**Background**

A marine research institute surveys and samples the seabed down to 2,000 m. Its ships need a tethered, remotely operated underwater vehicle for light work. It carries cameras and instruments, holds its place in a current, and handles samples with two arms. Ship time is dear, so it must be repairable on board. About twelve will be built a year.

**Goals**

- Work at 2,000 m in seawater.
- Push about 100 kgf ahead, 65 kgf sideways and 40 kgf upward.
- Reach at least 1.3 m with one arm and 0.9 m with the other, each measured from its slewing axis to its fingertips.
- Lift an object weighing 10 kg in water with either arm at full reach.
- Grip objects 30 to 130 mm across, with 400 N in all.
- Hold arms and grip if power or signal is lost.
- Suck up soft samples into a container that comes out without tools.
- Carry six cameras, lamps, sonar and water sensors, with capacity for 20 kg of further instruments that weigh 8 kgf in water.

**Constraints**

- Body, without arms or tether: at most 1,600 x 1,000 x 1,100 mm.
- Mass in air: at most 550 kg.
- In water it floats slightly light, and level within 3 degrees.
- One lifting point with a 36 mm shackle hole, for three times the vehicle's weight.
- The tether is 21 mm thick. It brings 440 V three-phase, 15.5 kW in all, and an optical fibre.
- Electronics come out without dismantling the frame.
- Mid-priced: cost matters, but less than a lost dive.
- The maker has a general machine shop with routing, sheet metal, welding and printing. Outside suppliers offer casting, moulding, coating, electronics and subsea components.

## Design

**What 2,000 m and the arms ask for**

The sea presses with 1,025 x 9.81 x 2,000 = 20.1 MPa. Anything holding air needs a thick wall; anything full of oil at the sea's own pressure doesn't. In water, a kilogram of steel also costs about 1.5 litres of foam, so weight matters twice.

The payload is 98 N at the fingertips. For lifting I take 480 kg, the vehicle with oil and deep-water foam, at 3 g: 14.1 kN.

**Main choices**

| Question | Chosen | Alternative, and why it loses |
|---|---|---|
| Frame | Polypropylene plates, with aluminium for the lift path and one cross tie | Welded stainless: strong, but it sinks and needs more foam |
| Level thrust | Four thrusters at 37° to the long axis | At 45°, 4 x 35 x cos 45° = 99 kgf ahead, with nothing in hand in the direction used most |
| Motors | Oil-filled | Air-filled: a seal at 2,000 rpm would face 201 bar |
| Arm drive | Hydraulic | Electric screws: a motor, gearing and sealed housing at each cylinder's joint |
| Long boom | Two plates on a solid core | Plates on spacers: about 5,200 mm⁴ against twist, where the core alone has 131,000 |

**Six thrusters**

At an estimated 35 kgf each, the level four give 112 kgf ahead. Sideways, two jets run back over their motors and lose about a fifth. To go straight, the other two must be throttled to match: 4 x 28 x sin 37° = 67 kgf. At 35° it would be 64, just short. Two more thrusters stand 10° off vertical.

Each motor gives 8 N m at 2,000 rpm, or 1.7 kW, directly to a 178 mm propeller. The shaft runs in two 6302 ball bearings. Two lip seals rated at 3 bar suffice, because a spring compensator keeps the oil only 0.45 to 0.68 bar above the sea. The thrusters have their own oil circuit, so a leaking shaft can't drain the junction box.

The thrust tips a saddle with 343 N x 113 mm = 39 N m. Its foot therefore stands on two pads, with screws 120 by 56 mm apart.

**Two arms, twelve functions**

Seven equal cylinders, with 25 mm bore and 12 mm rod, work at 140 bar. They push 6.9 kN and pull 5.3 kN. Vane and gerotor motors do the swing and roll.

The long arm's boom and level links form a parallelogram. The head stays upright, so while the vehicle is level the swing axis is vertical and its 80 N m actuator lifts nothing. It also means that the shoulder feels the load at the boom's 710 mm, not at full reach.

The level links pay for that. With the boom at its highest, the payload alone puts 98 N x 0.68 m / 32 mm = 2.1 kN into them, and the arm's own weight adds to it. At 8 mm thick, a plain pin-ended pair would buckle sideways at about 2.3 kN. They are therefore 12 mm thick, which lifts even the plain pair to 2.3 x (12 / 8)³ = 7.8 kN.

| Joint | Needed, payload and arm | Available |
|---|---|---|
| Long shoulder, boom level | about 160 N m | 6.9 kN x 60 mm = 412 N m |
| Long shoulder, top and bottom of travel | about 85 and 130 N m | 265 and 315 N m |
| Elbow, forearm raised | about 75 N m | 5.3 kN x 42.5 mm = 225 N m |
| Short shoulder, level | about 125 N m | 412 N m |

The long arm reaches 119 + 710 + 104 + 228 + 350 = 1,511 mm. The short one reaches 205 + 500 + 354 = 1,059 mm.

The jaw's piston pulls 5.2 kN on 12.5 mm levers, against fingers 122 mm long: about 535 N at the tips before friction. The fingers open to about 150 mm and close to about 22 mm.

Pilot-operated check valves shut in every function's oil when power fails. The hinge pins run in phenolic or acetal bushes, which need no grease. They also insulate the links, so nearly every aluminium link gets its own zinc; the yoke below the swing actuator has none yet, and must get a button before release.

**Dry electronics**

Two aluminium tubes, 165 mm outside and 130 mm inside, hold the dry electronics. The valves' driver boards sit in oil, on their packs' lids. At the thinner ends, bored to 135 mm, hoop stress is 2 x 20.1 x 82.5² / (82.5² - 67.5²) = 122 MPa, about half of 6061-T6's yield. Each cap carries two O-rings. An aluminium shoe leads the heat to the tube's wall.

A tray needs 145 + 24 = 169 mm to come out, and has 180 mm free in front of it.

**Lifting without hanging on plastic screws**

A 20 mm lift plate joins two 15 mm aluminium bulkheads. Across their ends lie beams let into the side plates, which hang on the beams' top edges: 7.1 kN / (274 x 10 mm) = 2.6 MPa in the polypropylene.

Foam fills the top and the middle of the bay between the bulkheads. It must be a syntactic grade, since ordinary foam would crush. Two lead weights, 8 kgf in water, come off to make way for further instruments.

**Pieces for twelve vehicles a year**

Moulds and casting patterns wouldn't pay back, so shapes come from plate, bar and tube.

| Pieces | Material | Process and what it asks |
|---|---|---|
| Side plates, floor, decks | Polypropylene, 20 mm | Routed; pressed cross dowels take the edge screws |
| Bulkheads, lift plate, lift beams | Aluminium 6061-T6 | Routed from plate; edge threads or countersinks in a jig |
| Motor housings, pod tubes, caps | Aluminium 6061-T6, anodised | Turned; bearing and stator seats in one chucking |
| Propellers | Aluminium 6061-T6 | Turned, milled, broached |
| Ducts | PA6 | Turned from cast tube |
| Boom and forearm plates | Aluminium 6061-T6 | Laser-cut; pin holes reamed |
| Boom cores, knuckles, arm head | Aluminium 6061-T6 | Milled |
| Rods, shafts, pins | Stainless 316 | Turned |
| Fingers | Stainless 316 | Laser-cut, then riveted in pairs |
| Saddles and instrument clamps | Acetal | Milled |
| Floats | Foam | Routed |

Each boom's dowel holes are reamed through core and plates together. Drilled apart, they wouldn't line up closely enough for fitted pins.

Bought parts include motor windings, bearings, seals, valves, the power unit, subsea connectors, cameras, lamps and sensors.

**Tether, leads and hoses**

A mesh grip pinned under the stern deck takes the tether's pull, so the gland carries none. The junction box feeds eight motors and the power pod. At full rating the vehicle draws 27 A.

Guides hold the leads clear of the ducts. Arm hoses arch beside the slew axes, which gives the slack for slewing.

**Assembly and service**

1. Build the thrusters, pods, valve packs, booms and wrists as units.
2. Load the floor, build up the arms on it and fit the shelf.
3. Screw on the starboard plate and lay the frame on it.
4. Stand in the main deck, lift frame and bow deck, then close with the port plate. Fore dowel pins enter round holes and aft pins enter slots, which absorb drilling error and warmth.
5. Lay the leads, lower the fore float, then the top one over the lifting eye, fill with oil, bleed and trim.

Straps release a thruster or pod. Two wing nuts release the sample jar.

**Check against the brief**

| Target | Verdict |
|---|---|
| 2,000 m | To be pressure-tested; tube at 122 MPa |
| 100 kgf ahead, 65 sideways | To be tested, once the tether is led clear of both stern jets, which it crosses in the model; estimated 4 x 35 x cos 37° = 112 ahead, and at most 67 straight sideways |
| 40 kgf upward | Missed: the jets strike the valve packs. The packs must move out from under the ducts and the floor be opened there right up to the side plates, whose sills, 20 mm thick and 97 mm high, still block up to (20 x cos 10° + 97 x sin 10°) x 182 / (π x 91²) = 26% of each canted jet: 2 x 35 x cos 10° x 0.74 = 51 kgf. The packs' new place, hoses and trim have to be worked out. The model that follows still has the old pack places and floor, and both must be put right before it is released |
| Reach 1.3 and 0.9 m | Met: 1.51 and 1.06 m |
| 10 kg at full reach | Actuators suffice; both arms to be proof-loaded, above all the level links. At full reach ahead, 2.18 m from amidships, the load also tips the vehicle: 10 x 2.18 / (480 x 0.125) = tan 20°. The buyer must say whether that will do; if not, foam must go higher and lead lower |
| Grip 30 to 130 mm | Met: about 22 to 150 mm |
| Grip 400 N | To be tested; about 535 N before friction |
| Hold without power or signal | Power: met for cylinders and jaws by the check valves; swing and roll motors may leak inside and creep, to be tested, and braked if they do. Signal: each valve board shuts its valves once no command has come for half a second; to be tested |
| Sample out without tools | Met: wing nuts |
| Six cameras, lamps, sonar, sensors | Met: six cameras, five lamps, one sonar; water probe, altimeter and current meter |
| 20 kg more instruments | Weight: met, since 8 kgf of lead comes off. Connection: every plug on the pods is in use, so leads with a third branch, not in the model yet, must come with the vehicle, and further instruments share the sensors' plugs, at up to 10 W a plug |
| Body size | Met: about 1,427 x 901 x 1,000 mm |
| 550 kg | To be weighed; 420 to 480 kg estimated, and 11 more with the further instruments |
| Light and level in water | To be tested; estimated 3 kgf light, within 1° before the packs move |
| Lift at 3 g | One eye with a 36 mm hole: met. Load: to be proof-loaded; 2.6 MPa in the side plates |
| 440 V, 15.5 kW, 21 mm tether | Power not shown: 6 x 1.7 + 1.5 + 0.25 + 0.6 = 12.6 kW of rated output leaves 2.9 kW for losses, to be worked out from the motors' data; if they lose more, the inverters must be set lower. Current: 27 A at rated load; all thrusters at their peak would draw 48 A, so each thruster's inverter on the ship is set to 3.5 A at most; with 6 A for the pumps and the power pod that makes 6 x 3.5 + 6 = 27 A |
| Electronics out | Trays: met, they need 169 of 180 mm. Valve boards: they come off with their lids through the side windows, which the packs' new place must still allow |
| Repairable on board | Not shown: exchanging each unit with the ship's tools is to be tried |
| Hold its place in a current | Drag to be worked out, for a current that the buyer must name |
| Mid-priced | Not costed; to be priced before release |

These weak spots stay open:

- The long boom twists an estimated 2.5° under full slewing force, and a claw hanging 0.7 m below it gives about 30 mm; to be tried on samples.
- The arms have no position sensors and can strike each other near the inboard ends of their slew. Stops that shorten the slew must be worked out; until then the pilot must keep them apart.
- Going astern costs about a fifth of the thrust.
- A damaged boom plate means replacing its whole reamed set, so a spare one must be on board.
- The cylinders' fixed gland seal has full bore over its whole groove, but only 0.3 mm to spare at each end, and needs an early pressure test. At 140 bar a leak there could spray whoever works beside it. Moving the rod-side port 2 mm toward the tail would make room, but its recess would then reach under the piston's seal at full stroke. The gland's nose must therefore grow by 2 mm too, and the joints' travel be worked out again for 84 mm of stroke.

design.py (build123d, millimetres) builds the pieces and their assembly, and ends with product, the parts list, where each made piece names the folder of its shop programs. Its other words: bodies: what moves as one, the first standing still; joins: how the copies of a body hold; joints: a tree, each at 0 in the pose drawn; stops: copies that meet at the end of a range; loops: pins that close a linkage; springs: their two ends; cables: drawn only; order: each copy with the way it comes from, and how far; show: about six seconds of the product at work; yearly: how many are made in a year; spec: the ratings, loads, sizes and flows of such a product; drives: what moves each axis; tools: tool points with their payload; balances: it walks, flies, swims or balances; tolerances: datums, sizes and fits that matter, by piece. Part 1 of 5:

FILE: design.py
import math
from collections import defaultdict
from contextlib import contextmanager

from build123d import *


STANDS = Rot(0, 0, 90)
X, Y, Z = Vector(1, 0, 0), Vector(0, 1, 0), Vector(0, 0, 1)
SIDES = (-1, 1)  # starboard, port
PITCH = {3: 0.5, 4: 0.7, 5: 0.8, 6: 1, 8: 1.25, 10: 1.5, 12: 1.75, 20: 1.5}  # ISO metric; M20 is fine
CLEAR = {3: 3.4, 4: 4.5, 5: 5.5, 6: 6.6, 8: 9, 10: 11}
WASHERS = {5: (5.3, 10, 1), 6: (6.4, 12, 1.6), 8: (8.4, 16, 1.6), 10: (10.5, 20, 2)}  # ISO 7089: bore, outside, thickness
GROOVE = {1.5: (1.2, 2), 2: (1.5, 2.7), 3: (2.5, 4)}  # O-ring cord: depth, width
SLIDING, TURNING = 1.7, 1.8  # depth of the groove where a 2 mm ring moves; those at 140 bar are of 90 Shore, which needs no back-up ring at this play
FINE, PLAY, TIGHT = 1.5, 0.05, 0.06  # pitch of screwed caps; running fit; press fit

# Frame
WIDTH, HEIGHT, PLATE = 900, 925, 20
INSIDE = WIDTH / 2 - PLATE
SIDE_OUTLINE = [(-668, 0, 55), (606, 0, 40), (710, 360, 900), (710, HEIGHT, 105), (-330, HEIGHT, 1200), (-708, 878, 70), (-708, 170, 500)]
SIDE_WINDOWS = [
    [(-600, 97, 55), (-318, 97, 60), (-222, 300, 450), (-218, 485, 55), (-628, 485, 50), (-628, 290, 600)],
    [(-240, 97, 55), (135, 97, 60), (245, 300, 400), (255, 485, 55), (62, 485, 25), (62, 640, 55), (-160, 640, 50), (-162, 280, 350)],
    [(262, 153, 50), (562, 153, 50), (620, 330, 600), (632, 586, 55), (320, 586, 50), (318, 320, 300)]]
SIDE_SLOT, SIDE_EDGE = (-264, 570, 128, 22), 3
SPARE_HOLES = [(-527, 68), (177, 128), (431, 98), (476, 68), (528, 109), (595, 109), (242, 223), (623, 223)]
RECESS, RECESS_D, SEAT_D = 8, 15, 17  # for the heads of M8 screws: in metal, and on a washer in plastic
DOWEL_D, DOWEL_HOLE, DOWEL_IN, EDGE_DEPTH = 12, 11.9, 22, 40  # cross dowels, pressed in with their slots toward the screws
FLOOR_Z, SHELF_Z, DECK_Z, BOW_Z = 28, 250, 489, 590  # undersides
FLOOR_TOP, SHELF_TOP, DECK_TOP, BOW_TOP = (z + PLATE for z in (FLOOR_Z, SHELF_Z, DECK_Z, BOW_Z))
FLOOR_X, DECK_X, BOW_X, SHELF_X = (-660, 600), (-695, 390), (262, 700), (242, 666)
FLOOR_SCREWS = [-602 + 172.5 * k for k in range(7)] + [562]
DECK_SCREWS, BOW_SCREWS, SHELF_SCREWS = (-668, -514, -362, -205, 109, 232), (392, 536, 677), (264, 644)
PEG_D, PEG_IN, FLOOR_PEGS, DECK_PEGS, BOW_PEGS = 8, 10, (-520, 480), (-590, 170), (330, 610)  # dowel pins that locate floor and decks in the side plates
PEG_HOLE, PEG_SLOT, PEG_DEPTH = PEG_D + 0.1, 10, PEG_IN + 1  # each fore pin has a round hole there, and each aft pin a level slot as wide
FLOOR_PORTS, FLOOR_PORT_D = ((-58, 238), (195, 238)), 170
FLOOR_DRAIN = (-470, 310, 130, 170)
DECK_DRAIN = (-560, 100)  # of the flooded bay under the float's stern
DECK_WAY, BULKHEAD_WAY, WAY_D = (-325, 110), (190, 725), 26  # holes that hold the vertical thrusters' leads away from their ducts
STERN_SCREW, STERN_STUDS, STEP_SCREW = 724, (-300, 300), 548
BEAM_X, BEAM_H, BEAM_SCREW, BEAM_EYES, BEAM_BOLTS = (-660, -590), 40, (-619, 76), 305, (-215, -45, 45, 215)
BEAM_SLOTS, BEAM_SLOT = (*BEAM_BOLTS, -400, 400), (30, 10, 12)  # in the aft face: length, height and depth
BULKHEAD_X, BULKHEAD_T, BULKHEAD_SCREWS = (-174, 75), 15, (577, 733)
BAY = (BULKHEAD_X[0] + BULKHEAD_T / 2, BULKHEAD_X[1] - BULKHEAD_T / 2)
BAY_MID, BAY_Y = sum(BAY) / 2, 190
LIFT_SCREWS, LIFT_EYE = (610, 670, 730), (955, 36)
LIFT_BEAM, LIFT_BEAM_Z, LIFT_BEAM_SCREW, LIFT_BEAM_PLAY, LIFT_BEAM_SINK = (290, 56, 10), 688, 14, 0.2, 18
TIE_AT, TIE_D = (-515, 724), 25
ANODE_SCREWS, ANODE_Z, ANODE_L = (-295, -251), 602, 120
BOND = (INSIDE - 12, 100)  # where an anode's wire is screwed to a bulkhead
RAIL_SCREWS, RAIL_Z, RAIL_SIZE = (-184, -135, 33, 82), 68, (308, 100, 50)
TRIM_X, TRIM_Y, TRIM_H, TRIM_SCREW = (105, 265), 250, 117, (185, 99)
LEAD_SCREW, LAMP_SCREW, AFT_SCREW, GUIDE_SCREW = (333, 78), (670, 528), (-644, 296), (-654, 194)
GUIDE_EYE, GUIDE_D = (45, -4), 30
FLOOR_GUIDES, DECK_GUIDES = ((-290, 0), (-110, 0), (-390, -270), (-245, 275)), ((200, -75), (200, 75))  # more guides hold the looms away from the ducts
RAIL_FEET, LEAD_FEET, TRIM_FEET = (110, 60), (35, 30), (45, 32)  # screws through the floor, to each side of the middle and in from the side plate
TETHER_D, TETHER_DOWN, TETHER_CLAMP = 21, 24.5, (-662, 28)  # the tether runs in under the stern deck; the clamp's place and its screws
MESH_X, MESH_L, MESH_D, MESH_PITCH = -645, 220, 24, 20  # the grip that takes the tether's pull
MESH_EYE, FORK_L, FORK_DEPTH, FORK_SCREWS = (-320, -14), 85, 20, ((34, 72), 11)  # its eye, and the fork that holds it to the deck
PILLAR_TIES, PILLAR_TILT, PILLAR_W = ((-205.5, 273), (-203.5, 281)), 10, 68  # two ties hold the tether behind the starboard plate's aft pillar

# With that foam and its oil the vehicle weighs 480 kg, floats level within 1 degree with 3 kgf to spare, and its centre of buoyancy lies 125 over its centre of mass.
# The trim lead comes off for 20 kg of instruments, which weigh 8 kgf in water.
CAP_Z, FLOAT_Y = 755, INSIDE - 1
CAP_OUTLINE = [(-697, CAP_Z), (700, CAP_Z), (700, 915, 100), (-330, 915, 1200), (-697, 871, 62)]
WELL_Y, WELL_D = 285, 250  # over the vertical thrusters: more room round the motor than in the duct
AFT_STUDS, FORE_STUDS, STUD_SEAT = (-420, 150), (480, 150), 880
BAY_FLOAT_T, BAY_STUD_L, BAY_HOLE, LIFT_WINDOW = 150, 356, 16, (665, 100)  # two blocks flank the lift plate, on a stud through its window
SONAR_AT, BEACON_AT, BEACON_FEET, MAST_WELL = (560, 290), (-300, 290), 25, 100

# Thruster: z runs from the duct's exit to the motor's cover
VECTORED, CANTED, THRUST_Z = 37, 10, 376
STERN_DUCT, BOW_DUCT, UP_DUCT = (-634, 211), (183, 344), (326, 515)
DUCT_D, DUCT_BORE, DUCT_L, STRUT_Z, STRUT_D, STRUT_SINK = 216, 182, 100, 84, 12, 13.2
PROP_D, PROP_PITCH, BLADES, BLADE_ANGLE, HUB_D, HUB_Z = 178, 160, 3, 66, 44, (12, 62)
HUB_HOLES = 14  # for a puller, under the cone
MOTOR_D, NOSE_D, SPLIT_Z, COVER_Z, STATOR_D = 165, 80, 156, 276, 135
NOSE_PCD, NOSE_SEAT, NOSE_TAPER, NOSE_SEAL, NOSE_SPIGOT = 150, 150, (94, 152), 160, (128, 166)  # the taper takes all the length between struts and strap, for the jet astern
SHAFT_D, BEARING_D, BEARING_W, BEARING_Z = 15, 42, 13, (96, 243)  # ball bearing 6302
KEY, KEY_L, KEY_Z = 5, 30, 39  # parallel key DIN 6885 A 5 x 5 x 30
SEAL_D, SLEEVE_D, SEAL_W = 35, 20, 7  # pressure lip seal 20 x 35 x 7, in a seat to DIN 3760
CAP_THREAD, RING_THREAD = 48, 100
MOTOR_EARTH, POD_EARTH, BOX_EARTH = (-28, 0, 264), (0, 27), (-50, -66)  # M4 earth screws
COVER_PLUG, COVER_OIL, COVER_BLEED, COVER_TOP = (0, 25), (0, -22), (26, 0), 290
SHOULDER_BLEED, OIL_WAY = (0, 61, 247), (8, 62)  # at the top of a level motor; the stator's groove leads the air to it
SADDLE_Z, SADDLE_H, SADDLE_TOP, SADDLE_HALF, SADDLE_T = 188, 113, 62, 111, 40
FOOT, FOOT_SCREWS, FOOT_RELIEF = (144, 80), (60, 28), (32, 1)  # a thruster's saddle stands on two pads and four screws
LOCATOR_D, SLEEVE_SEAL = 6.1, 70  # the dowel that takes the thrust into the saddle; the O-ring under the wear sleeve
STRAP_T, STRAP_W, STRAP_EAR, STRAP_HOLE = 2, 35, 61, 100

# Housings and hydraulics
POD_AT, POD_L, POD_SPIGOT, POD_CAP, POD_SADDLES, POD_FEET = (-210, 118), 200, 24, 22, (30, 170), 22  # a tray is out after 169, and has 180 in front of the plugs
POD_BORE, POD_PLUG_R, POD_VENT, POD_PROBE, PROBE_L = 130, 50, (0, 50), (0, -54), 12
TRAY_Y, TRAY_W, TRAY_L, TRAY_T, TRAY_SCREWS, TRAY_NECK, TRAY_FOOT = -30, 110, 145, 2, (14, 6), 42, (52, 46)
SHOE_L, SHOE_W, SHOE_WEB, SHOE_FLANGE = 60, 90, 44, 6
BOARD, BOARD_HOLES, BOARD_LIFT = (100, 80, 1.6), (92, 72), 5
TRAY_UNIT, UNIT_L, UNIT_HOLES, UNIT_H = 94, 96, 70, {"Multiplexer": 30, "DC supply": 44}  # the board stands on the unit's lid
INLET, DIMMER, OUTLET_X, COIL_SOCKETS, SOCKET_H = (-44, 12), (-14, -33), 43, (22, -8), 7  # JST XH sockets on both boards
BOX_AT, BOX_SIZE, BOX_WALL, BOX_BACK, BOX_FEET = (-80, -72, 389), (200, 190, 90), 14, 20, (60, (16, 71))  # it stands upright, its lid toward the starboard plate's middle window
HANGER, HANGER_L, HANGER_BOLTS, TERMINAL_HOLES = (60, 100, 6), 160, (35, 34), 70  # the angle that it is screwed to stays on the deck
PACK_SIZE, PACK_BLOCK, PACK_WALL, PACK_FEET, PACK_ANODE = (200, 142, 80), 28, 13, 70, (0, -38)
VALVES, VALVE_PITCH, VALVE_PORTS, VALVE_SCREWS = 6, 27, (6, 11), (8, 20)  # size NG3
PACK_X = sum(RAIL_SCREWS) / len(RAIL_SCREWS)
GASKET, GASKET_SET, LID_T, BOX_LID_T, PLUG_STEM, TETHER_THREAD = 2, 1.6, 15, 10, 12, 32
BOX_SPANS, PACK_SPANS = (4, 4), (5, 3)  # between a lid's screws, along x and y
PUMP_AT, PUMP_L, PUMP_H, PUMP_SADDLES, PUMP_FEET = (-465, 100), 430, 92, (-100, 60), 75  # 8.7 l for motor, pump, filter and tank
MANIFOLD_AT, MANIFOLD_SIZE, MANIFOLD_PORTS, MANIFOLD_PITCH, MANIFOLD_FEET = (-612, 88), (35, 296, 60), 11, 24, 72
THRUSTER_PORTS, GALLERY_D, RELIEF_Y = 7, 18.5, 84  # the manifold's first ports are the thrusters'; a wall parts their gallery from that of the box and the packs
COMP_X, COMP_Y, COMP_D, COMP_L, COMP_GRIP = -318, 410, 100, 214, 204
COMP_BORE, COMP_THREAD, COMP_JOINT, COMP_FULL, COMP_STROKE, COMP_USED, COMP_GROOVE = 84, 90, 74, 92, 80, 20, 2.7  # 443 ml each, drawn three quarters full
COMP_PISTON, COMP_RECESS, COMP_SEAT, SPRING_ROOM, SPRING_D, SPRING_WIRE, SPRING_FREE = 26, 14, 18, 77, 75, 5, 325  # the spring gives 0.68 bar full and 0.45 empty
COMP_AT = COMP_FULL + COMP_USED  # the piston's skirt
SPRING_L = COMP_AT + COMP_RECESS - COMP_SEAT
SMALL_COMP_AT = (-470, -208)
CLAMP_T, SLIT, PINCH, CLAMPS = 20, 3, 18, {"Instrument clamp": (60, 50), "Tall clamp": (60, 90), "Compensator clamp": (COMP_D, 105)}  # bore, height
JAR_AT, JAR_D, JAR_H, JAR_BORE, JAR_PORTS, JAR_SEAT, JAR_MOUTH = (320, 135), 130, 150, 110, 33, 5, 4.1
JAR_LID_D, JAR_LID_T, JAR_SPIGOT, JAR_STUDS, JAR_STUD_L = 176, 14, 6, 76, 200
SUCTION_AT, METER_AT, ALTIMETER_AT, PROBE_AT = (280, -130), (400, -30), (520, -140), (440, 338)
PAN_X, PAN_H, TILT_Z, TILT_HALF = 575, 98, 440, 63
STILLS_AT, LASER_AT, ARM_CAMERA_X, DECK_LAMP = (612, 250), (590, 345), 500, (660, 260)

# Arms: lengths in an arm's upright plane, from its slew axis and from the floor
SLEW_AT, SLEW = (665, 275), {-1: -20, 1: 15}
PIN_D, BUSH_D, EYE_R = 16, 20, 16
BUSH_BORE = PIN_D + 2 * TIGHT  # pressing a bush in closes its bore by TIGHT
TANG, SLOT, LINK_W, GAP, CHEEK_T, ROD_T = 20, 21, 40, 41, 6, 12
ROD_GAP, PROUD = 63, 0.8  # between the level links; bushes stand out by half of PROUD as thrust faces
GRIPS = {"Fork pin": LINK_W, "Plate pin": GAP + 2 * CHEEK_T, "Link pin": ROD_GAP + 2 * ROD_T + 0.5, "Slew pin": 130}
SLEW_LEVER, SLEW_Z, SLEW_ANCHOR, LUG_Z = 50, 68, (690, 46), (101.5, 157.5)
BASE_SCREWS, ANCHOR_SCREWS = (-135, -85), ((-140, -35), (-140, 35), (-110, 0))
TIE_SCREWS = ((-110, SLEW_Z), (-49, SLEW_Z - 10), (-49, SLEW_Z + 10))  # through a base into the slew anchor
ANCHOR_ANODE, COLLAR_D, COLLAR_L = (-65, 0), 32, 30  # zinc on the slew anchor, and on a spacer of the level links and of the forearm
BUTTON_SIZES, BUTTON_SEAT = {"Link anode": (24, 12), "Barrel anode": (20, 8)}, 4  # the bushes insulate, so the other links and each cylinder have zinc buttons of their own
POST_ANODE, CORE_ANODE, HEAD_ANODE, KNUCKLE_ANODE, BARREL_ANODE = 40, 260, (22, -40), (60, 0), 14
SHOULDER, DROP = {-1: (119, 200), 1: (205, 142)}, 60
BOOM_L, BOOM_ANGLE, BOOM_R, BOOM_LUG, BOOM_SCREWS = 710, 41, 18, (219, -68), (53, 190, 330, 480, 657)
CORE_H, CORE_PIN, CORE_PINS = 25, 10, (33, 143)  # a solid core, pinned between a boom's plates so far from each pivot, takes the slew's twist
BOOM_HIGHEST = 57.5
ROD_SPACERS, HOSE_CLAMPS = (420, 600), (190, 345, 500)
TIE_W, TIE_T, BOOM_TIES, PORT_TIES, VIDEO_D, LINE_D, SUCTION_D = 4.8, 1.2, (350, 510, 640), (80, 400), 10, 5, 18
TIED_ROWS = (-15.5, -10.5, 15.5)  # where the port arm's hoses lie on its plates
HEAD_FACE, HEAD_SCREWS, SWING_R, SWING_DOWN = 35, (25, -30), 40, 100
YOKE_AXIS, YOKE_TOP, YOKE_PIN, HORN = -29, 49, 35, (50, 29)
FOREARM_WRIST, FOREARM_ANCHOR, FOREARM_CORNER, FOREARM_STUD = (148, -175), (-48, -42), (133, 23), (113, -142)
WRIST_ANGLE, KNUCKLE_PIVOT, KNUCKLE_LEVER, KNUCKLE_FACE, WRIST_SCREWS = 246.5, (0, 23), (42, -17), 72, (17.5, 15.2)
PORT_BOOM_L, PORT_BOOM_ANGLE, PORT_ANCHOR, PORT_SCREWS, PORT_WRIST_ANGLE = 500, 50, (282, -68), (53, 190, 310, 447), -25
CLOSED, STROKE, BORE, ROD_D, BARREL_D, BARREL_L, BORE_FLOOR, BARREL_PORTS, GLAND_THREAD, EYE_L = 186, 86, 25, 12, 36, 152, 31, (34, 132), 28, 22
WIPER_D, WIPER_W = 20, 4
ROD_STUD, ROD_FLATS, JAW_SOCKET = 11.5, (10, 5.5), (4, 4.5)  # a spanner holds the rod outside its wiper, and a hex key the jaw's piston at its tip
ROLL_PORTS, ROLL_SEAT = (80, 114), 1  # spot faces for banjo elbows, which are bolted on without turning
WRIST_D, WRIST_Z, JOURNAL_D, JAW_BORE, JAW_ROD, JAW_PORTS, JOURNAL_SEALS = 60, (122, 171.5), 32, 24, 10, (139, 160), (132, 148, 166)
SPINDLE_FLANGE, SPINDLE_MOUTH, SPINDLE_END = 37, 26, 184
FINGER_PIVOT, FINGER_LEVER, FINGER_Z, FINGER_LUG, FINGER_PIN, TINE_T, TINE_GAP = 28, 12.5, 232, 7.6, 6, 6, 8
TINE_HOLE, TINE_RIVETS, RIVET_HOLE = FINGER_PIN - 0.02, ((20, 8), (42, 33)), 4.1  # rivets through spacers tie each pair of tines
CLAW_TURNED, CLAW_LOCK, LOCK_HOLE, CLAW_FLOOR, CLAW_HOLLOW, CROSSHEAD = 25, 178, 5.3, 220, 42, 9  # the hub's cross screws, its hollow, and half the crosshead's height
HUB_FLARE, LUG_R, CROSSHEAD_D = 202, 6, 39
CAMERA_OFFSET, CAMERA_D, CAMERA_Z, CAMERA_PINCH = 76, 44, 97, 42.8
NOZZLE_OFFSET, NOZZLE_D, NOZZLE_Z, NOZZLE_PINCH = 122, 28, (70, 345), 70  # the sampler's nozzle rides on the port wrist, outside the open claw


# ---------------------------------------------------------------- sketches and features

def belt(*wheels):
    """The face inside a belt laid anticlockwise round wheels (x, y, r); a negative r is a hollow, 0 a corner."""
    wheels = [a for a, b in zip(wheels, wheels[1:] + wheels[:1]) if math.dist(a, b) > 1e-6]
    runs, edges = [], []
    for (ax, ay, ar), (bx, by, br) in zip(wheels, wheels[1:] + wheels[:1]):
        heading = math.atan2(by - ay, bx - ax) + math.asin(max(-1, min(1, (ar - br) / math.hypot(bx - ax, by - ay))))
        out = Vector(math.sin(heading), -math.cos(heading))
        runs.append((Vector(ax, ay) + out * ar, Vector(bx, by) + out * br, Vector(math.cos(heading), math.sin(heading))))
    for (start, end, heading), (following, _, _) in zip(runs, runs[1:] + runs[:1]):
        if (end - start).length > 1e-4:
            edges.append(Edge.make_line(start, end))
        if (following - end).length > 1e-4:
            edges.append(Edge.make_tangent_arc(end, heading, following))
    return Face(Wire(edges))


def outline(corners):
    """The face inside corners (x, y), or (x, y, r) where they are rounded."""
    if sum(a[0] * b[1] - b[0] * a[1] for a, b in zip(corners, corners[1:] + corners[:1])) < 0:
        corners = corners[::-1]
    wheels = []
    for before, corner, after in zip(corners[-1:] + corners[:-1], corners, corners[1:] + corners[:1]):
        here, r = Vector(*corner[:2]), sum(corner[2:])
        back, on = (Vector(*before[:2]) - here).normalized(), (Vector(*after[:2]) - here).normalized()
        centre = here + (back + on) * (r / abs(on.cross(back).Z)) if r else here
        wheels.append((centre.X, centre.Y, math.copysign(r, on.cross(back).Z)))
    return belt(*wheels)


def oblong(x0, x1, y0, y1, r=0):
    return outline([(x0, y0, r), (x1, y0, r), (x1, y1, r), (x0, y1, r)])


def disc(x, y, d):
    return Face(Wire.make_circle(d / 2, Plane((x, y, 0))))


def section(*corners):
    """Half the section of a turned piece: corners (diameter, z), or (diameter, z, chamfer)."""
    points, spots = [], [Vector(c[0] / 2, 0, c[1]) for c in corners]
    for k, (corner, here) in enumerate(zip(corners, spots)):
        beside = (spots[k - 1], spots[(k + 1) % len(spots)])
        points += [here + (p - here).normalized() * corner[2] for p in beside] if corner[2:] else [here]
    return Face(Wire.make_polygon(points))


def groove(d, z, cord, inside=False, depth=None):
    """The corners of an O-ring's groove that begins at z, in a diameter d."""
    depth, width = depth or GROOVE[cord][0], GROOVE[cord][1]
    root, lip = (d + 2 * depth, d) if inside else (d - 2 * depth, d - PLAY)
    return [(lip, z), (root, z), (root, z + width), (lip, z + width)][::-1 if inside else 1]


def undercut(d, z, width):
    """The corners, from the mouth in, of a ramped recess in a bore: it lets O-rings pass a port at z uncut."""
    return [(d, z + width / 2 + 1.2), (d + 1.4, z + width / 2), (d + 1.4, z - width / 2), (d, z - width / 2 - 1.2)]


def holes(points, along, *steps):
    """Cuts holes from the points; each step is (diameter, depth)."""
    with Locations(*[Plane(p, z_dir=along) for p in points]):
        for d, depth in steps:
            Cylinder(d / 2, depth, align=(Align.CENTER, Align.CENTER, Align.MIN), mode=Mode.SUBTRACT)


def tapped(points, along, m, depth, pitch=None):
    """Cuts blind tapped holes, drilled three pitches deeper than their thread."""
    pitch = pitch or PITCH[m]
    holes(points, along, (m, depth), (round(m - pitch + 0.01, 1), depth + 3 * pitch))


def stub(points, along, d, length):
    with Locations(*[Plane(p, z_dir=along) for p in points]):
        Cylinder(d / 2, length, align=(Align.CENTER, Align.CENTER, Align.MIN))


def polar(r, angle, origin=(0, 0)):
    return origin[0] + r * math.cos(math.radians(angle)), origin[1] + r * math.sin(math.radians(angle))


def circle_of(count, r, z, start=0):
    return [(*polar(r, start + 360 * k / count), z) for k in range(count)]


def corners_of(x, y, z):
    return [(i * x, j * y, z) for i in SIDES for j in SIDES]


def on(points, z):
    return [(p[0], p[1], z) for p in points]


def both(x, y):
    return [(x, -y), (x, y)]


def facing(origin, z, x=None):
    return Location(Plane(origin, x_dir=x, z_dir=z))


def spot(place, *point):
    return (place * Pos(*point)).position


def way_of(place, way):
    return spot(place, Vector(way)) - place.position


# ---------------------------------------------------------------- where the round units lie; their +y points at what carries them, or away from it in a clamp

def lying(origin, axis, toward):
    return facing(origin, axis, Vector(toward).cross(Vector(axis)))


THRUSTERS = {}
for side, hand in zip(SIDES, ("starboard", "port")):
    THRUSTERS[f"{hand} stern"] = lying((STERN_DUCT[0], side * STERN_DUCT[1], THRUST_Z), polar(1, side * VECTORED), Z)
    THRUSTERS[f"{hand} bow"] = lying((BOW_DUCT[0], side * BOW_DUCT[1], THRUST_Z), polar(1, -side * VECTORED), Z)
    THRUSTERS[f"{hand} vertical"] = lying((BAY[1] - SADDLE_H, side * UP_DUCT[0], UP_DUCT[1]), (0, *polar(1, 90 + side * CANTED)), X)
PODS = [lying((POD_AT[0], side * POD_AT[1], FLOOR_TOP + SADDLE_H), X, -Z) for side in SIDES]
PUMP = lying((*PUMP_AT, FLOOR_TOP + PUMP_H), Y, -Z)
DECK_SADDLES = [at * Pos(0, 0, SADDLE_Z) for name, at in THRUSTERS.items() if "vertical" not in name]
BAY_SADDLES = [at * Pos(0, 0, SADDLE_Z) for name, at in THRUSTERS.items() if "vertical" in name]
FLOOR_SADDLES = [at * Pos(0, 0, z) for at in PODS for z in POD_SADDLES]
LOW_SADDLES = [PUMP * Pos(0, 0, z) for z in PUMP_SADDLES]
CLAMP_FEET = 22
POD_PLUGS = [polar(POD_PLUG_R, 45 * k - 67.5) for k in range(8)]  # 38 apart, with room for a socket on each


def clamp_on(kind, point, z, axis, up):
    return lying(Vector(*point, z) + up * CLAMPS[kind][1], axis, up)


FLOOR_CLAMPS = {
    "starboard compensator": ("Compensator clamp", (COMP_X, COMP_GRIP - COMP_Y), Y), "port compensator": ("Compensator clamp", (COMP_X, COMP_Y - COMP_GRIP), -Y),
    "small compensator": ("Tall clamp", SMALL_COMP_AT, Y), "probe": ("Instrument clamp", PROBE_AT, -X)}
FLOOR_CLAMPS = {name: (kind, clamp_on(kind, point, FLOOR_TOP, axis, Z)) for name, (kind, point, axis) in FLOOR_CLAMPS.items()}
SHELF_CLAMPS = [clamp_on("Instrument clamp", point, SHELF_TOP, X, Z) for point in (STILLS_AT, LASER_AT)]
UNDER_CLAMP = clamp_on("Instrument clamp", (ARM_CAMERA_X, 0), SHELF_Z, X, -Z)


def feet(places, half):
    """The two screws of each saddle or clamp, in plan."""
    return [tuple(spot(at, side * half, 0, 0))[:2] for at in places for side in SIDES]


def four_feet(places, beyond=0):
    """The four screws of each thruster's saddle, so far beyond its foot."""
    return [spot(at, x, SADDLE_H + beyond, z) for at in places for x, z, _ in corners_of(*FOOT_SCREWS, 0)]


def inboard_feet(x, screws, side):
    """The two screws that come up through the floor into what stands against a side plate."""
    return pair((x, side * (INSIDE - screws[1])), screws[0])


def pair(point, half):
    return [(point[0] + side * half, point[1]) for side in SIDES]


BASE_FEET = [p for x in BASE_SCREWS for p in both(SLEW_AT[0] + x, SLEW_AT[1])]
ANCHOR_FEET = [(SLEW_ANCHOR[0] + x, y) for x, y in ANCHOR_SCREWS]
FLOOR_FEET = feet([at for _, at in FLOOR_CLAMPS.values()], CLAMP_FEET) + list(FLOOR_GUIDES) + pair(SUCTION_AT, 22) + pair(METER_AT, 74) + pair(ALTIMETER_AT, 44)
JAR_FEET = [(JAR_AT[0], JAR_AT[1] + side * JAR_STUDS) for side in SIDES]
BEAM_FEET = [(sum(BEAM_X) / 2 - 14, y) for y in BEAM_BOLTS]
SADDLE_FEET = feet(FLOOR_SADDLES, POD_FEET) + feet(LOW_SADDLES, PUMP_FEET)
DECK_FEET = [(q.X, q.Y) for q in four_feet(DECK_SADDLES)]
SIDE_FEET = [q for x, screws in ((PACK_X, RAIL_FEET), (LEAD_SCREW[0], LEAD_FEET), (TRIM_SCREW[0], TRIM_FEET)) for side in SIDES for q in inboard_feet(x, screws, side)]
BOX_SCREWS = [q for y in BOX_FEET[1] for q in pair((0, y), BOX_FEET[0])]
HANGER_FEET = pair((BOX_AT[0], BOX_AT[1] + HANGER_BOLTS[1]), HANGER_BOLTS[0])
FORK_FEET = [(MESH_EYE[0] + x, MESH_EYE[1] + side * FORK_SCREWS[1]) for x in FORK_SCREWS[0] for side in SIDES]


# ---------------------------------------------------------------- frame

def edge_screws(xs, pegs=()):
    """Holes into both side edges of a level plate: for screws, each with its cross dowel's hole, and for dowel pins."""
    for side in SIDES:
        holes([(x, side * INSIDE, PLATE / 2) for x in xs], Y * -side, (CLEAR[8], EDGE_DEPTH))
        if pegs:
            holes([(x, side * INSIDE, PLATE / 2) for x in pegs], Y * -side, (PEG_D - 0.1, PEG_IN))
    holes([(x, side * (INSIDE - DOWEL_IN), 0) for x in xs for side in SIDES], Z, (DOWEL_HOLE, PLATE))


def recessed(points, top, through=PLATE, metal=False):
    """Holes for M8 screws whose heads lie in the top or the bottom face."""
    holes(on(points, through * top), -Z if top else Z, (CLEAR[8], through), (RECESS_D, RECESS) if metal else (SEAT_D, RECESS + WASHERS[8][2]))


ON_FLOOR = [(x, FLOOR_Z + PLATE / 2) for x in FLOOR_SCREWS] + [(x, SHELF_Z + PLATE / 2) for x in SHELF_SCREWS] + [BEAM_SCREW, TRIM_SCREW]
ON_MAIN_DECK = [(x, DECK_Z + PLATE / 2) for x in DECK_SCREWS] + [(DECK_X[0] + PLATE / 2, STERN_SCREW), (BOW_X[0] + PLATE / 2, STEP_SCREW)]
ON_BOW_DECK = [(x, BOW_Z + PLATE / 2) for x in BOW_SCREWS]
ON_LIFT_FRAME = [(x, z) for x in BULKHEAD_X for z in BULKHEAD_SCREWS]
INTO_METAL = ON_LIFT_FRAME + [TIE_AT, LEAD_SCREW, LAMP_SCREW, AFT_SCREW]
INTO_PLASTIC = [(x, RAIL_Z) for x in RAIL_SCREWS]
AFT_PEGS, FORE_PEGS = zip(*[[(x, z + PLATE / 2) for x in xs] for xs, z in ((FLOOR_PEGS, FLOOR_Z), (DECK_PEGS, DECK_Z), (BOW_PEGS, BOW_Z))])
LIFT_BEAM_SCREWS = [(x, LIFT_BEAM_Z + side * LIFT_BEAM_SCREW) for x in BULKHEAD_X for side in SIDES]


def lift_beam_outline(play=0):
    """Its top edge bears; the play lies below it and at its ends."""
    length, height, _ = LIFT_BEAM
    return oblong(BAY_MID - length / 2 - play, BAY_MID + length / 2 + play, LIFT_BEAM_Z - height / 2 - play, LIFT_BEAM_Z + height / 2 + play / 4, 8)


def make_starboard_plate():
    with BuildPart() as p:
        extrude(outline(SIDE_OUTLINE), PLATE)
        for window in SIDE_WINDOWS:
            extrude(outline(window), PLATE, mode=Mode.SUBTRACT)
        x, z, length, width = SIDE_SLOT
        extrude(oblong(x - length / 2, x + length / 2, z - width / 2, z + width / 2, width / 2), PLATE, mode=Mode.SUBTRACT)
        fillet(p.edges().group_by(Axis.Z)[-1], SIDE_EDGE)
        recessed(ON_FLOOR + ON_MAIN_DECK + ON_BOW_DECK + INTO_METAL + INTO_PLASTIC + [GUIDE_SCREW], True)
        holes([(x, ANODE_Z, PLATE) for x in ANODE_SCREWS], -Z, (CLEAR[6], PLATE), (13, 6 + WASHERS[6][2]))
        holes(on(SPARE_HOLES, 0), Z, (CLEAR[6], PLATE))
        extrude(lift_beam_outline(LIFT_BEAM_PLAY), LIFT_BEAM[2], mode=Mode.SUBTRACT)
        holes(on(FORE_PEGS, 0), Z, (PEG_HOLE, PEG_DEPTH))
        with BuildSketch():
            with Locations(*AFT_PEGS):
                SlotOverall(PEG_SLOT, PEG_HOLE)
        extrude(amount=PEG_DEPTH, mode=Mode.SUBTRACT)
    return p.part


def make_port_plate():
    with BuildPart() as p:
        add(make_starboard_plate())
        mirror(about=Plane.XY, mode=Mode.REPLACE)
    return p.part


def make_floor():
    with BuildPart() as p:
        extrude(oblong(*FLOOR_X, -INSIDE, INSIDE), PLATE)
        x, y, length, width = FLOOR_DRAIN
        for side in SIDES:
            extrude(oblong(x - length / 2, x + length / 2, side * y - width / 2, side * y + width / 2, 25), PLATE, mode=Mode.SUBTRACT)
        holes(on([q for port in FLOOR_PORTS for q in both(*port)], 0), Z, (FLOOR_PORT_D, PLATE))
        holes([(*METER_AT, 0)], Z, (122, PLATE))
        holes([(*ALTIMETER_AT, 0)], Z, (62, PLATE))
        recessed(SADDLE_FEET + SIDE_FEET + FLOOR_FEET + BASE_FEET + ANCHOR_FEET + BEAM_FEET, False)
        holes([(*JAR_AT, PLATE)], -Z, (JAR_D + 0.5, JAR_SEAT))
        holes(on(JAR_FEET, 0), Z, (8, PLATE))
        edge_screws(FLOOR_SCREWS, FLOOR_PEGS)
    return p.part


def make_main_deck():
    """It carries the level thrusters and the junction box; the vertical thrusters blow through its two notches."""
    step = BOW_X[0] + PLATE
    half = [(DECK_X[0], INSIDE), (BAY[0], INSIDE), (BAY[0], BAY_Y, 50), (BAY[1], BAY_Y, 50), (BAY[1], INSIDE), (step, INSIDE), (step, 385, 12), (DECK_X[1] + 30, 280, 30), (DECK_X[1] + 30, 110, 20), (step, 110, 30)]
    with BuildPart() as p:
        extrude(outline(half + [(c[0], -c[1], *c[2:]) for c in half[::-1]]), PLATE)
        recessed(DECK_FEET + HANGER_FEET + both(*TETHER_CLAMP) + list(DECK_GUIDES), True)
        recessed(pair(BEACON_AT, BEACON_FEET), False)
        holes([(DECK_X[0] + PLATE / 2, y, 0) for y in STERN_STUDS] + on(FORK_FEET, 0), Z, (CLEAR[8], PLATE))
        holes(on([BEACON_AT, *both(*DECK_DRAIN)], 0), Z, (24, PLATE))
        holes(on(both(*AFT_STUDS), 0), Z, (CLEAR[10], PLATE))
        holes(on(both(*DECK_WAY), 0), Z, (WAY_D, PLATE))
        edge_screws(DECK_SCREWS, DECK_PEGS)
    return p.part


def make_bow_deck():
    with BuildPart() as p:
        extrude(oblong(*BOW_X, -INSIDE, INSIDE), PLATE)
        recessed(both(*DECK_LAMP) + [(PAN_X, 0)], True)
        recessed(pair(SONAR_AT, 28), False)
        holes([(*SONAR_AT, 0)], Z, (24, PLATE))
        holes(on(both(*FORE_STUDS), 0), Z, (CLEAR[10], PLATE))
        edge_screws(BOW_SCREWS, BOW_PEGS)
    return p.part


def make_shelf():
    half = [(SHELF_X[0], INSIDE), (SHELF_X[0], 385, 12), (350, 385, 30), (350, 200, 30), (440, 110, 30)]
    nose = [(SHELF_X[1], INSIDE), (SHELF_X[1], 385, 10), (SLEW_AT[0] - 30, 385, 12)]
    with BuildPart() as p:
        extrude(outline(half + [(x, -y, *r) for x, y, *r in half[::-1] + nose] + nose[::-1]), PLATE)
        holes(on(both(455, 195), 0), Z, (70, PLATE))  # ways for the bow's leads
        recessed(BASE_FEET + feet([UNDER_CLAMP], CLAMP_FEET), True)
        recessed(feet(SHELF_CLAMPS, CLAMP_FEET) + pair((PAN_X, 0), 26), False)
        edge_screws(SHELF_SCREWS)
    return p.part


def cross_plate(z0, z1, screw, studs=()):
    """An upright plate between the side plates: x runs to port and y up."""
    with BuildPart() as p:
        extrude(oblong(-INSIDE, INSIDE, 0, z1 - z0), PLATE)
        for side in SIDES:
            holes([(side * INSIDE, screw - z0, PLATE / 2)], X * -side, (CLEAR[8], EDGE_DEPTH))
        if studs:
            holes([(y, 0, PLATE / 2) for y in studs], Y, (CLEAR[8], EDGE_DEPTH))
        holes([(side * (INSIDE - DOWEL_IN), screw - z0, 0) for side in SIDES] + [(y, DOWEL_IN, 0) for y in studs], Z, (DOWEL_HOLE, PLATE))
    return p.part


def make_stern_plate():
    return cross_plate(DECK_TOP, CAP_Z, STERN_SCREW, STERN_STUDS)


def make_step_plate():
    return cross_plate(DECK_TOP, BOW_Z, STEP_SCREW)


def make_stern_beam():
    with BuildPart() as p:
        extrude(oblong(*BEAM_X, -INSIDE, INSIDE), BEAM_H)
        for side in SIDES:
            holes([(BEAM_SCREW[0], side * INSIDE, BEAM_SCREW[1] - FLOOR_TOP)], Y * -side, (CLEAR[8], EDGE_DEPTH))
        holes(on(both(BEAM_SCREW[0], INSIDE - DOWEL_IN), 0), Z, (DOWEL_HOLE, BEAM_H))
        holes(on(BEAM_FEET, 0), Z, (8, BEAM_H))
        recessed([(MANIFOLD_AT[0], MANIFOLD_AT[1] + side * MANIFOLD_FEET) for side in SIDES], False, BEAM_H)
        tapped(on(both(BEAM_X[0], BEAM_EYES), BEAM_H / 2), X, 10, 32)
        length, height, depth = BEAM_SLOT
        with BuildSketch(Plane.YZ.offset(BEAM_X[0])):
            with Locations(*[(y, BEAM_H / 2) for y in BEAM_SLOTS]):
                SlotOverall(length, height)
        extrude(amount=depth, mode=Mode.SUBTRACT)
    return p.part


def make_bulkhead():
    """A wall of the lift frame: x runs to port, y up, and z out of the thruster bay."""
    with BuildPart() as p:
        extrude(oblong(-INSIDE, INSIDE, 0, CAP_Z - DECK_TOP), BULKHEAD_T)
        for side in SIDES:
            extrude(oblong(side * 110 - 60, side * 110 + 60, 40, 190, 30), BULKHEAD_T, mode=Mode.SUBTRACT)
            tapped([(side * INSIDE, z - DECK_TOP, BULKHEAD_T / 2) for z in (*BULKHEAD_SCREWS, LIFT_BEAM_Z - LIFT_BEAM_SCREW, LIFT_BEAM_Z + LIFT_BEAM_SCREW)], X * -side, 8, 22)
        holes(on(pair((0, BULKHEAD_WAY[1] - DECK_TOP), BULKHEAD_WAY[0]), 0), Z, (WAY_D, BULKHEAD_T))
        recessed([(round(q.Y, 1), round(q.Z - DECK_TOP, 1)) for q in four_feet(BAY_SADDLES)] + [(0, z - DECK_TOP) for z in LIFT_SCREWS], True, BULKHEAD_T, metal=True)
        tapped(on(pair((0, BOND[1]), BOND[0]), BULKHEAD_T), -Z, 4, 9)
    return p.part


def make_lift_plate():
    """It joins the bulkheads and rises through the float to the shackle's hole."""
    half, (eye, eye_d) = (BAY[1] - BAY[0]) / 2, LIFT_EYE
    with BuildPart() as p:
        extrude(belt((-half, 580, 0), (half, 580, 0), (half, CAP_Z - 5, 0), (75, CAP_Z + 25, -30), (0, eye, 45), (-75, CAP_Z + 25, -30), (-half, CAP_Z - 5, 0)), PLATE)
        holes([(0, eye, 0)], Z, (eye_d, PLATE))
        holes([(0, LIFT_WINDOW[0], 0)], Z, (LIFT_WINDOW[1], PLATE))
        for side in SIDES:
            tapped([(side * half, z, PLATE / 2) for z in LIFT_SCREWS], X * -side, 8, 26)
    return p.part


def make_lift_beam():
    """It is screwed across the bulkheads' ends, and lies in a side plate's pocket."""
    with BuildPart() as p:
        extrude(lift_beam_outline(), LIFT_BEAM[2])
        with Locations(*on(LIFT_BEAM_SCREWS, LIFT_BEAM[2])):
            CounterSinkHole(CLEAR[8] / 2, LIFT_BEAM_SINK / 2, LIFT_BEAM[2], 90)
    return p.part


def make_cross_tie():
    with BuildPart() as p:
        Cylinder(TIE_D / 2, 2 * INSIDE)
        for side in SIDES:
            tapped([(0, 0, side * INSIDE)], Z * -side, 8, 22)
    return p.part


def make_pack_rail():
    """Under a valve pack: x along the vehicle, y inboard from the side plate."""
    length, width, height = RAIL_SIZE
    with BuildPart() as p:
        extrude(oblong(-length / 2, length / 2, 0, width), height)
        holes(on(pair((0, width - PACK_BLOCK / 2), PACK_FEET), 0), Z, (CLEAR[8], height), (SEAT_D, height - 18 + WASHERS[8][2]))
        tapped([(x - PACK_X, 0, RAIL_Z - FLOOR_TOP) for x in RAIL_SCREWS], Y, 8, 36)
        tapped(on(pair((0, RAIL_FEET[1]), RAIL_FEET[0]), 0), Z, 8, 26)
    return p.part


def make_tether_clamp():
    """A slit block under the stern deck, bored to the tether's size: the screws that hang it squeeze the tether by 0.6, and keep its bending out of the mesh grip."""
    low, high = -TETHER_DOWN - SLIT / 2, -TETHER_DOWN + SLIT / 2
    with BuildPart() as p:
        extrude(outline([(-40, 0), (-40, -50, 8), (40, -50, 8), (40, low), (9, low), (9, high), (40, high), (40, 0)]), PLATE)
        holes([(0, -TETHER_DOWN, 0)], Z, (TETHER_D, PLATE))
        holes(on(pair((0, 0), TETHER_CLAMP[1]), PLATE / 2), -Y, (CLEAR[8], -high), (8, 50))
    return p.part


def make_tether_fork():
    """Its pin takes the mesh grip's eye. The level thrusters' 1.1 kN is 1.7 MPa in the deck, at four screws"""
    with BuildPart() as p:
        extrude(outline([(-EYE_R, -EYE_R, EYE_R), (FORK_L, -EYE_R, 8), (FORK_L, TETHER_DOWN), (-EYE_R, TETHER_DOWN)]), LINK_W / 2, both=True)
        extrude(oblong(-FORK_L, FORK_DEPTH, -FORK_L, FORK_L), SLOT / 2, both=True, mode=Mode.SUBTRACT)
        holes([(0, 0, LINK_W / 2)], -Z, (PIN_D, LINK_W))
        tapped([(x, TETHER_DOWN, side * FORK_SCREWS[1]) for x in FORK_SCREWS[0] for side in SIDES], -Y, 8, 16)
    return p.part


def make_tether_guide():
    with BuildPart() as p:
        extrude(outline([(0, -38), (70, -38, 25), (70, 38, 25), (0, 38)]), PLATE)
        holes([(*GUIDE_EYE, 0)], Z, (GUIDE_D, PLATE))
        tapped([(0, 0, PLATE / 2)], X, 8, 20)
    return p.part


# ---------------------------------------------------------------- float

def make_float_cap():
    with BuildPart() as p:
        extrude(Plane.XZ * outline(CAP_OUTLINE), FLOAT_Y, both=True)
        holes(on(both(BAY_MID, WELL_Y), CAP_Z), Z, (WELL_D, HEIGHT))
        holes(on([SONAR_AT, BEACON_AT], CAP_Z), Z, (MAST_WELL, HEIGHT))
        extrude(Pos(0, 0, CAP_Z) * oblong(BAY_MID - 90, BAY_MID + 90, -25, 25, 25), HEIGHT, mode=Mode.SUBTRACT)
        studs = both(*AFT_STUDS) + both(*FORE_STUDS)
        holes(on(studs, STUD_SEAT), Z, (76, HEIGHT))
        holes(on(studs, CAP_Z), Z, (24, HEIGHT))
    return p.part


def make_fore_float():
    x0, step, height = BAY[1] + BULKHEAD_T + 1, BOW_TOP - DECK_TOP, CAP_Z - DECK_TOP
    with BuildPart() as p:
        extrude(Plane.XZ * outline([(x0, 0), (BOW_X[0] - 1, 0), (BOW_X[0] - 1, step), (BOW_X[1], step), (BOW_X[1], height), (x0, height)]), FLOAT_Y, both=True)
        holes(on(both(*FORE_STUDS), 0), Z, (24, height))
        holes([(*SONAR_AT, 0)], Z, (MAST_WELL, height))
    return p.part


def make_trim_float():
    """A block on the floor: y runs inboard from the side plate."""
    half = (TRIM_X[1] - TRIM_X[0]) / 2
    with BuildPart() as p:
        extrude(oblong(-half, half, 0, INSIDE - TRIM_Y, 12), TRIM_H)
        holes([(0, DOWEL_IN, TRIM_H)], -Z, (DOWEL_D, TRIM_H + FLOOR_TOP - TRIM_SCREW[1] + PLATE / 2))
        holes([(0, 0, TRIM_SCREW[1] - FLOOR_TOP)], Y, (CLEAR[8], EDGE_DEPTH))
        holes(on(pair((0, TRIM_FEET[1]), TRIM_FEET[0]), 0), Z, (CLEAR[8], EDGE_DEPTH))
        holes(on(pair((0, 0), TRIM_FEET[0]), DOWEL_IN), Y, (DOWEL_D, TRIM_FEET[1] + PLATE / 2))
    return p.part


def make_bay_float():
    """It fills the bay between the bulkheads, from the main deck to the cap; y runs up."""
    half = (BAY[1] - BAY[0]) / 2 - 1
    with BuildPart() as p:
        extrude(oblong(-half, half, DECK_TOP + 1, CAP_Z - 1, 12), BAY_FLOAT_T)
        holes([(0, LIFT_WINDOW[0], 0)], Z, (BAY_HOLE, BAY_FLOAT_T))
    return p.part


def make_float_washer():
    with BuildPart() as p:
        extrude(disc(0, 0, 70), 3)
        holes([(0, 0, 0)], Z, (CLEAR[10], 3))
    return p.part


# ---------------------------------------------------------------- thruster

def make_motor_housing():
    back = BEARING_Z[1] + BEARING_W + 1
    with BuildPart() as p:
        revolve(section((MOTOR_D, SPLIT_Z, 0.5), (MOTOR_D, 247, 4), (108, 247), (108, 261, 0.5), (RING_THREAD - 2.4, 261), (RING_THREAD - 2.4, 265), (RING_THREAD, 265, 0.9), (RING_THREAD, COVER_Z, 1),
                        (80, COVER_Z, 0.8), (80, 264), (34, 264), (34, back), (BEARING_D, back), (BEARING_D, 240, 0.8), (128, 240), (128, 222), (STATOR_D, 222), (STATOR_D, SPLIT_Z, 1)), Axis.Z)
        holes(circle_of(2, 33, 240, 90), Z, (10, 24))  # for the winding's leads and the oil
        tapped(circle_of(4, NOSE_PCD / 2, SPLIT_Z, 45), Z, 5, 12)
        tapped([MOTOR_EARTH], -Z, 4, 9)
        holes([SHOULDER_BLEED], -Z, (5, 7))
        holes([(0, MOTOR_D / 2, SADDLE_Z)], -Y, (LOCATOR_D, 5))
    return p.part


def make_motor_nose():
    seat, (bore, end) = BEARING_Z[0] + BEARING_W, NOSE_SPIGOT
    with BuildPart() as p:
        revolve(section((NOSE_D, 72, 2), (NOSE_D, NOSE_TAPER[0]), (MOTOR_D, NOSE_TAPER[1], 2), (MOTOR_D, SPLIT_Z, 0.5), (STATOR_D - PLAY, SPLIT_Z), *groove(STATOR_D, NOSE_SEAL, 2), (STATOR_D - PLAY, end, 1),
                        (bore, end, 0.5), (bore, 148), (70, 116), (35, 116), (35, seat), (BEARING_D, seat), (BEARING_D, 96, 0.5), (CAP_THREAD - 1.6, 96), (CAP_THREAD - 1.6, 92), (CAP_THREAD, 92),
                        (CAP_THREAD, 79, 0.5), (52, 79), (52, 72, 0.8)), Axis.Z)
        holes(circle_of(4, NOSE_PCD / 2, 96, 45), Z, (CLEAR[5], SPLIT_Z - 96), (10, NOSE_SEAT - 96))
        for x, y, z in circle_of(4, NOSE_D / 2, STRUT_Z):
            tapped([(x, y, z)], (-x, -y, 0), 5, 9.5)
    return p.part

def make_seal_cap():
    """It holds both lip seals and clamps the front bearing's outer ring."""
    with BuildPart() as p:
        revolve(section((62, 64, 1.5), (62, 71.8, 0.3), (52 - PLAY, 71.8), *groove(52, 74, 2), (52 - PLAY, 78.5, 0.5), (CAP_THREAD - 2.4, 78.5), (CAP_THREAD - 2.4, 81.5), (CAP_THREAD, 81.5, 0.9), (CAP_THREAD, 90.5, 0.9),
                        (41, 90.5), (41, BEARING_Z[0], 0.3), (SEAL_D, BEARING_Z[0], 0.8), (SEAL_D, 67), (SLEEVE_D + 2, 67), (SLEEVE_D + 2, 64, 0.3)), Axis.Z)
        holes(circle_of(2, 24, 64), Z, (4, 4))  # for a pin spanner
    return p.part


def make_motor_cover():
    with BuildPart() as p:
        revolve(section((80 - PLAY, 267, 0.8), *groove(80, 270, 2), (80 - PLAY, COVER_Z), (96, COVER_Z, 0.3), (96, 281, 0.3), (88, 281), (88, COVER_TOP, 2), (0, COVER_TOP), (0, 278), (68, 278), (68, 267, 0.5)), Axis.Z)
        for point, m in ((COVER_PLUG, 12), (COVER_OIL, 8), (COVER_BLEED, 5)):
            holes([(*point, COVER_TOP)], -Z, (m, 12))
    return p.part


def make_lock_ring():
    with BuildPart() as p:
        revolve(section((112, 263, 1), (112, 286, 1), (89, 286, 0.5), (89, 281, 0.6), (RING_THREAD - 1.6, 281), (RING_THREAD - 1.6, 277), (RING_THREAD, 277), (RING_THREAD, 263, 0.5)), Axis.Z)
        for x, y, z in circle_of(4, 56, 274, 45):
            holes([(x, y, z)], (-x, -y, 0), (4, 3))  # for a hook spanner
    return p.part


def make_motor_shaft():
    front, back = BEARING_Z[0] + BEARING_W, BEARING_Z[1]
    with BuildPart() as p:
        revolve(section((0, 14), (SHAFT_D - PLAY, 14, 0.8), *groove(SHAFT_D, SLEEVE_SEAL, 1.5), (SHAFT_D - PLAY, 94), (SHAFT_D + 0.01, 95), (SHAFT_D + 0.01, front), (20, front, 0.3), (20, 160), (22 + TIGHT, 160, 0.5),
                        (22 + TIGHT, 228), (26, 228, 0.3), (26, 232, 0.3), (20, 232), (20, back, 0.3), (SHAFT_D + 0.01, back), (SHAFT_D + 0.01, back + BEARING_W, 0.8), (0, back + BEARING_W)), Axis.Z)
        tapped([(0, 0, 14)], Z, 6, 17)
        extrude(Plane.YZ.offset(SHAFT_D / 2 - 3) * oblong(-KEY / 2, KEY / 2, KEY_Z - KEY_L / 2, KEY_Z + KEY_L / 2, KEY / 2), 4, mode=Mode.SUBTRACT)
    return p.part


def blade_section():
    """Radius, and thickness along the axis: a blade tapers from the fillets at its root."""
    half = [(HUB_D / 2 - 2, 18), (HUB_D / 2 - 0.5, 18), (HUB_D / 2 + 0.5, 3.5, 14), (PROP_D / 2 + 1, 1.4)]
    return outline(half + [(r, -h, *fillet_r) for r, h, *fillet_r in half[::-1]])


def blade_plan():
    """All blades seen along the axis, with the hollows at their roots."""
    wheels, core = [], (HUB_D - PLAY) / 2
    for k in range(BLADES):
        for edge in SIDES:
            angle = 360 * k / BLADES + edge * BLADE_ANGLE / 2
            root = (*polar(core + 6.5, angle + edge * 13.3), -6.5)
            tip = (*polar(PROP_D / 2 - 14, angle - edge * 10.8), 14)
            wheels += [root, tip, (0, 0, PROP_D / 2)] if edge < 0 else [tip, root, (0, 0, core)]
    return belt(*wheels)


def make_right_propeller():
    """Three flat-sectioned blades on a true helix, which push alike both ways."""
    mid, sweep_angle = sum(HUB_Z) / 2, BLADE_ANGLE + 28
    rise = PROP_PITCH * sweep_angle / 360
    path = Wire([Edge.make_helix(PROP_PITCH, rise, PROP_D / 4, (0, 0, mid - rise / 2))])
    cut = Plane.XZ * Pos(0, mid - rise / 2) * blade_section()
    blade = Solid.sweep(cut, path, is_frenet=True).rotate(Axis.Z, -sweep_angle / 2)
    with BuildPart() as p:
        with PolarLocations(0, BLADES):
            add(blade)
        extrude(Pos(0, 0, HUB_Z[0]) * blade_plan(), HUB_Z[1] - HUB_Z[0], mode=Mode.INTERSECT)
        stub([(0, 0, HUB_Z[0])], Z, HUB_D, HUB_Z[1] - HUB_Z[0])
        holes([(0, 0, 0)], Z, (SHAFT_D, HUB_Z[1]))
        holes(on(both(0, HUB_HOLES), 0), Z, (CLEAR[5], HUB_Z[1]))
        extrude(oblong(0, SHAFT_D / 2 + 2.3, -KEY / 2, KEY / 2), HUB_Z[1], mode=Mode.SUBTRACT)
    return p.part


def make_left_propeller():
    with BuildPart() as p:
        add(make_right_propeller())
        mirror(about=Plane.XZ, mode=Mode.REPLACE)
    return p.part


def make_propeller_cone():
    with BuildPart() as p:
        revolve(section((11, 0), (22, 0), (HUB_D, 7.5), (HUB_D, HUB_Z[0]), (CLEAR[6], HUB_Z[0]), (CLEAR[6], 8), (11, 8)), Axis.Z)
    return p.part


def make_duct():
    wall = outline([(DUCT_BORE / 2, 0, 3), (DUCT_D / 2 - 3, 0, 5), (DUCT_D / 2, 60, 200), (DUCT_D / 2, DUCT_L, 5), (DUCT_BORE / 2, DUCT_L, 9)])
    with BuildPart() as p:
        revolve(Plane.XZ * wall, Axis.Z)
        for x, y, z in circle_of(4, DUCT_D / 2, STRUT_Z):
            with Locations(Plane((x, y, z), z_dir=(x, y, 0))):
                CounterSinkHole(CLEAR[5] / 2, STRUT_SINK / 2, 20, 90)
    return p.part


def make_strut():
    length = math.sqrt((DUCT_BORE / 2) ** 2 - (STRUT_D / 2 - 0.5) ** 2) - NOSE_D / 2
    with BuildPart() as p:
        revolve(section((CLEAR[5], 0), (STRUT_D, 0, 0.5), (STRUT_D, length, 0.5), (CLEAR[5], length)), Axis.Z)
    return p.part


def cradle(half, height):
    return oblong(-half, half, SADDLE_TOP, height, 4) - disc(0, 0, MOTOR_D)


def saddle(height, screws):
    with BuildPart() as p:
        extrude(cradle(SADDLE_HALF, height), SADDLE_T / 2, both=True)
        for points, along, depth in ((pair((0, height), screws), -Y, 26), (pair((0, SADDLE_TOP), STRAP_HOLE), Y, 25)):
            if height - SADDLE_TOP > SADDLE_T:
                tapped(on(points, 0), along, 8, depth)
            else:
                holes(on(points, 0), along, (8, height - SADDLE_TOP))
    return p.part


def make_saddle():
    return saddle(SADDLE_H, POD_FEET)


def make_pump_saddle():
    return saddle(PUMP_H, PUMP_FEET)


def make_thruster_saddle():
    """The thrust tips it with 39 N m; its pads stay shut to 108, and to 54 once the deck has relaxed."""
    width, depth = FOOT_RELIEF
    with BuildPart() as p:
        extrude(cradle(SADDLE_HALF, SADDLE_H), SADDLE_T / 2, both=True)
        extrude(cradle(FOOT[0] / 2, SADDLE_H), FOOT[1] / 2, both=True)
        extrude(oblong(-SADDLE_HALF, SADDLE_HALF, SADDLE_H - depth, SADDLE_H), width / 2, both=True, mode=Mode.SUBTRACT)
        tapped(four_feet([Location()]), -Y, 8, 26)
        tapped(on(pair((0, SADDLE_TOP), STRAP_HOLE), 0), Y, 8, 25)
        holes([(0, SADDLE_H, 0)], -Y, (LOCATOR_D, SADDLE_H - SADDLE_TOP))
    return p.part


def make_strap():
    """Its ears stand 1 off the saddle, so that the screws draw it tight."""
    r, t, ear = MOTOR_D / 2, STRAP_T, STRAP_EAR
    outer = [(-SADDLE_HALF, ear - t), (-r - t, ear - t, t), (-r - t, -r - t, r + t), (r + t, -r - t, r + t), (r + t, ear - t, t), (SADDLE_HALF, ear - t)]
    inner = [(SADDLE_HALF, ear), (r, ear, 2 * t), (r, -r, r), (-r, -r, r), (-r, ear, 2 * t), (-SADDLE_HALF, ear)]
    with BuildPart() as p:
        extrude(outline([(x, y, *(v - 0.001 for v in bend)) for x, y, *bend in outer + inner]), STRAP_W / 2, both=True)
        holes(on(pair((0, ear), STRAP_HOLE), 0), -Y, (CLEAR[8], t))
    return p.part


# ---------------------------------------------------------------- housings, valve packs and compensators

def make_pod_tube():
    seat = POD_SPIGOT + 2
    with BuildPart() as p:
        revolve(section((MOTOR_D, 0, 1), (MOTOR_D, POD_L, 1), (STATOR_D, POD_L, 1), (STATOR_D, POD_L - seat), (POD_BORE, POD_L - seat), (POD_BORE, seat), (STATOR_D, seat), (STATOR_D, 0, 1)), Axis.Z)
        tapped(circle_of(3, NOSE_PCD / 2, 0, 90), Z, 5, 12)
        tapped(circle_of(3, NOSE_PCD / 2, POD_L, 90), -Z, 5, 12)
    return p.part


def pod_cap():
    """A flat end for 30 MPa, with two O-rings: the tube lies below z = 0."""
    with BuildPart() as p:
        revolve(section((0, -POD_SPIGOT), (STATOR_D - PLAY, -POD_SPIGOT, 1), *groove(STATOR_D, -19, 3), *groove(STATOR_D, -10, 3), (STATOR_D - PLAY, 0), (MOTOR_D, 0, 0.5), (MOTOR_D, POD_CAP, 3), (0, POD_CAP)), Axis.Z)
        holes(circle_of(3, NOSE_PCD / 2, POD_CAP, 90), -Z, (CLEAR[5], POD_CAP), (10, 6))
        holes(circle_of(3, NOSE_PCD / 2, POD_CAP, 30), -Z, (6, POD_CAP))  # tapped: three M6 screws jack the cap out
    return p.part


def make_blank_cap():
    with BuildPart() as p:
        add(pod_cap())
        tapped([(0, 0, POD_CAP)], -Z, 8, 14)
        holes([(*POD_VENT, POD_CAP)], -Z, (12, 14), (10.3, POD_CAP + POD_SPIGOT))
    return p.part
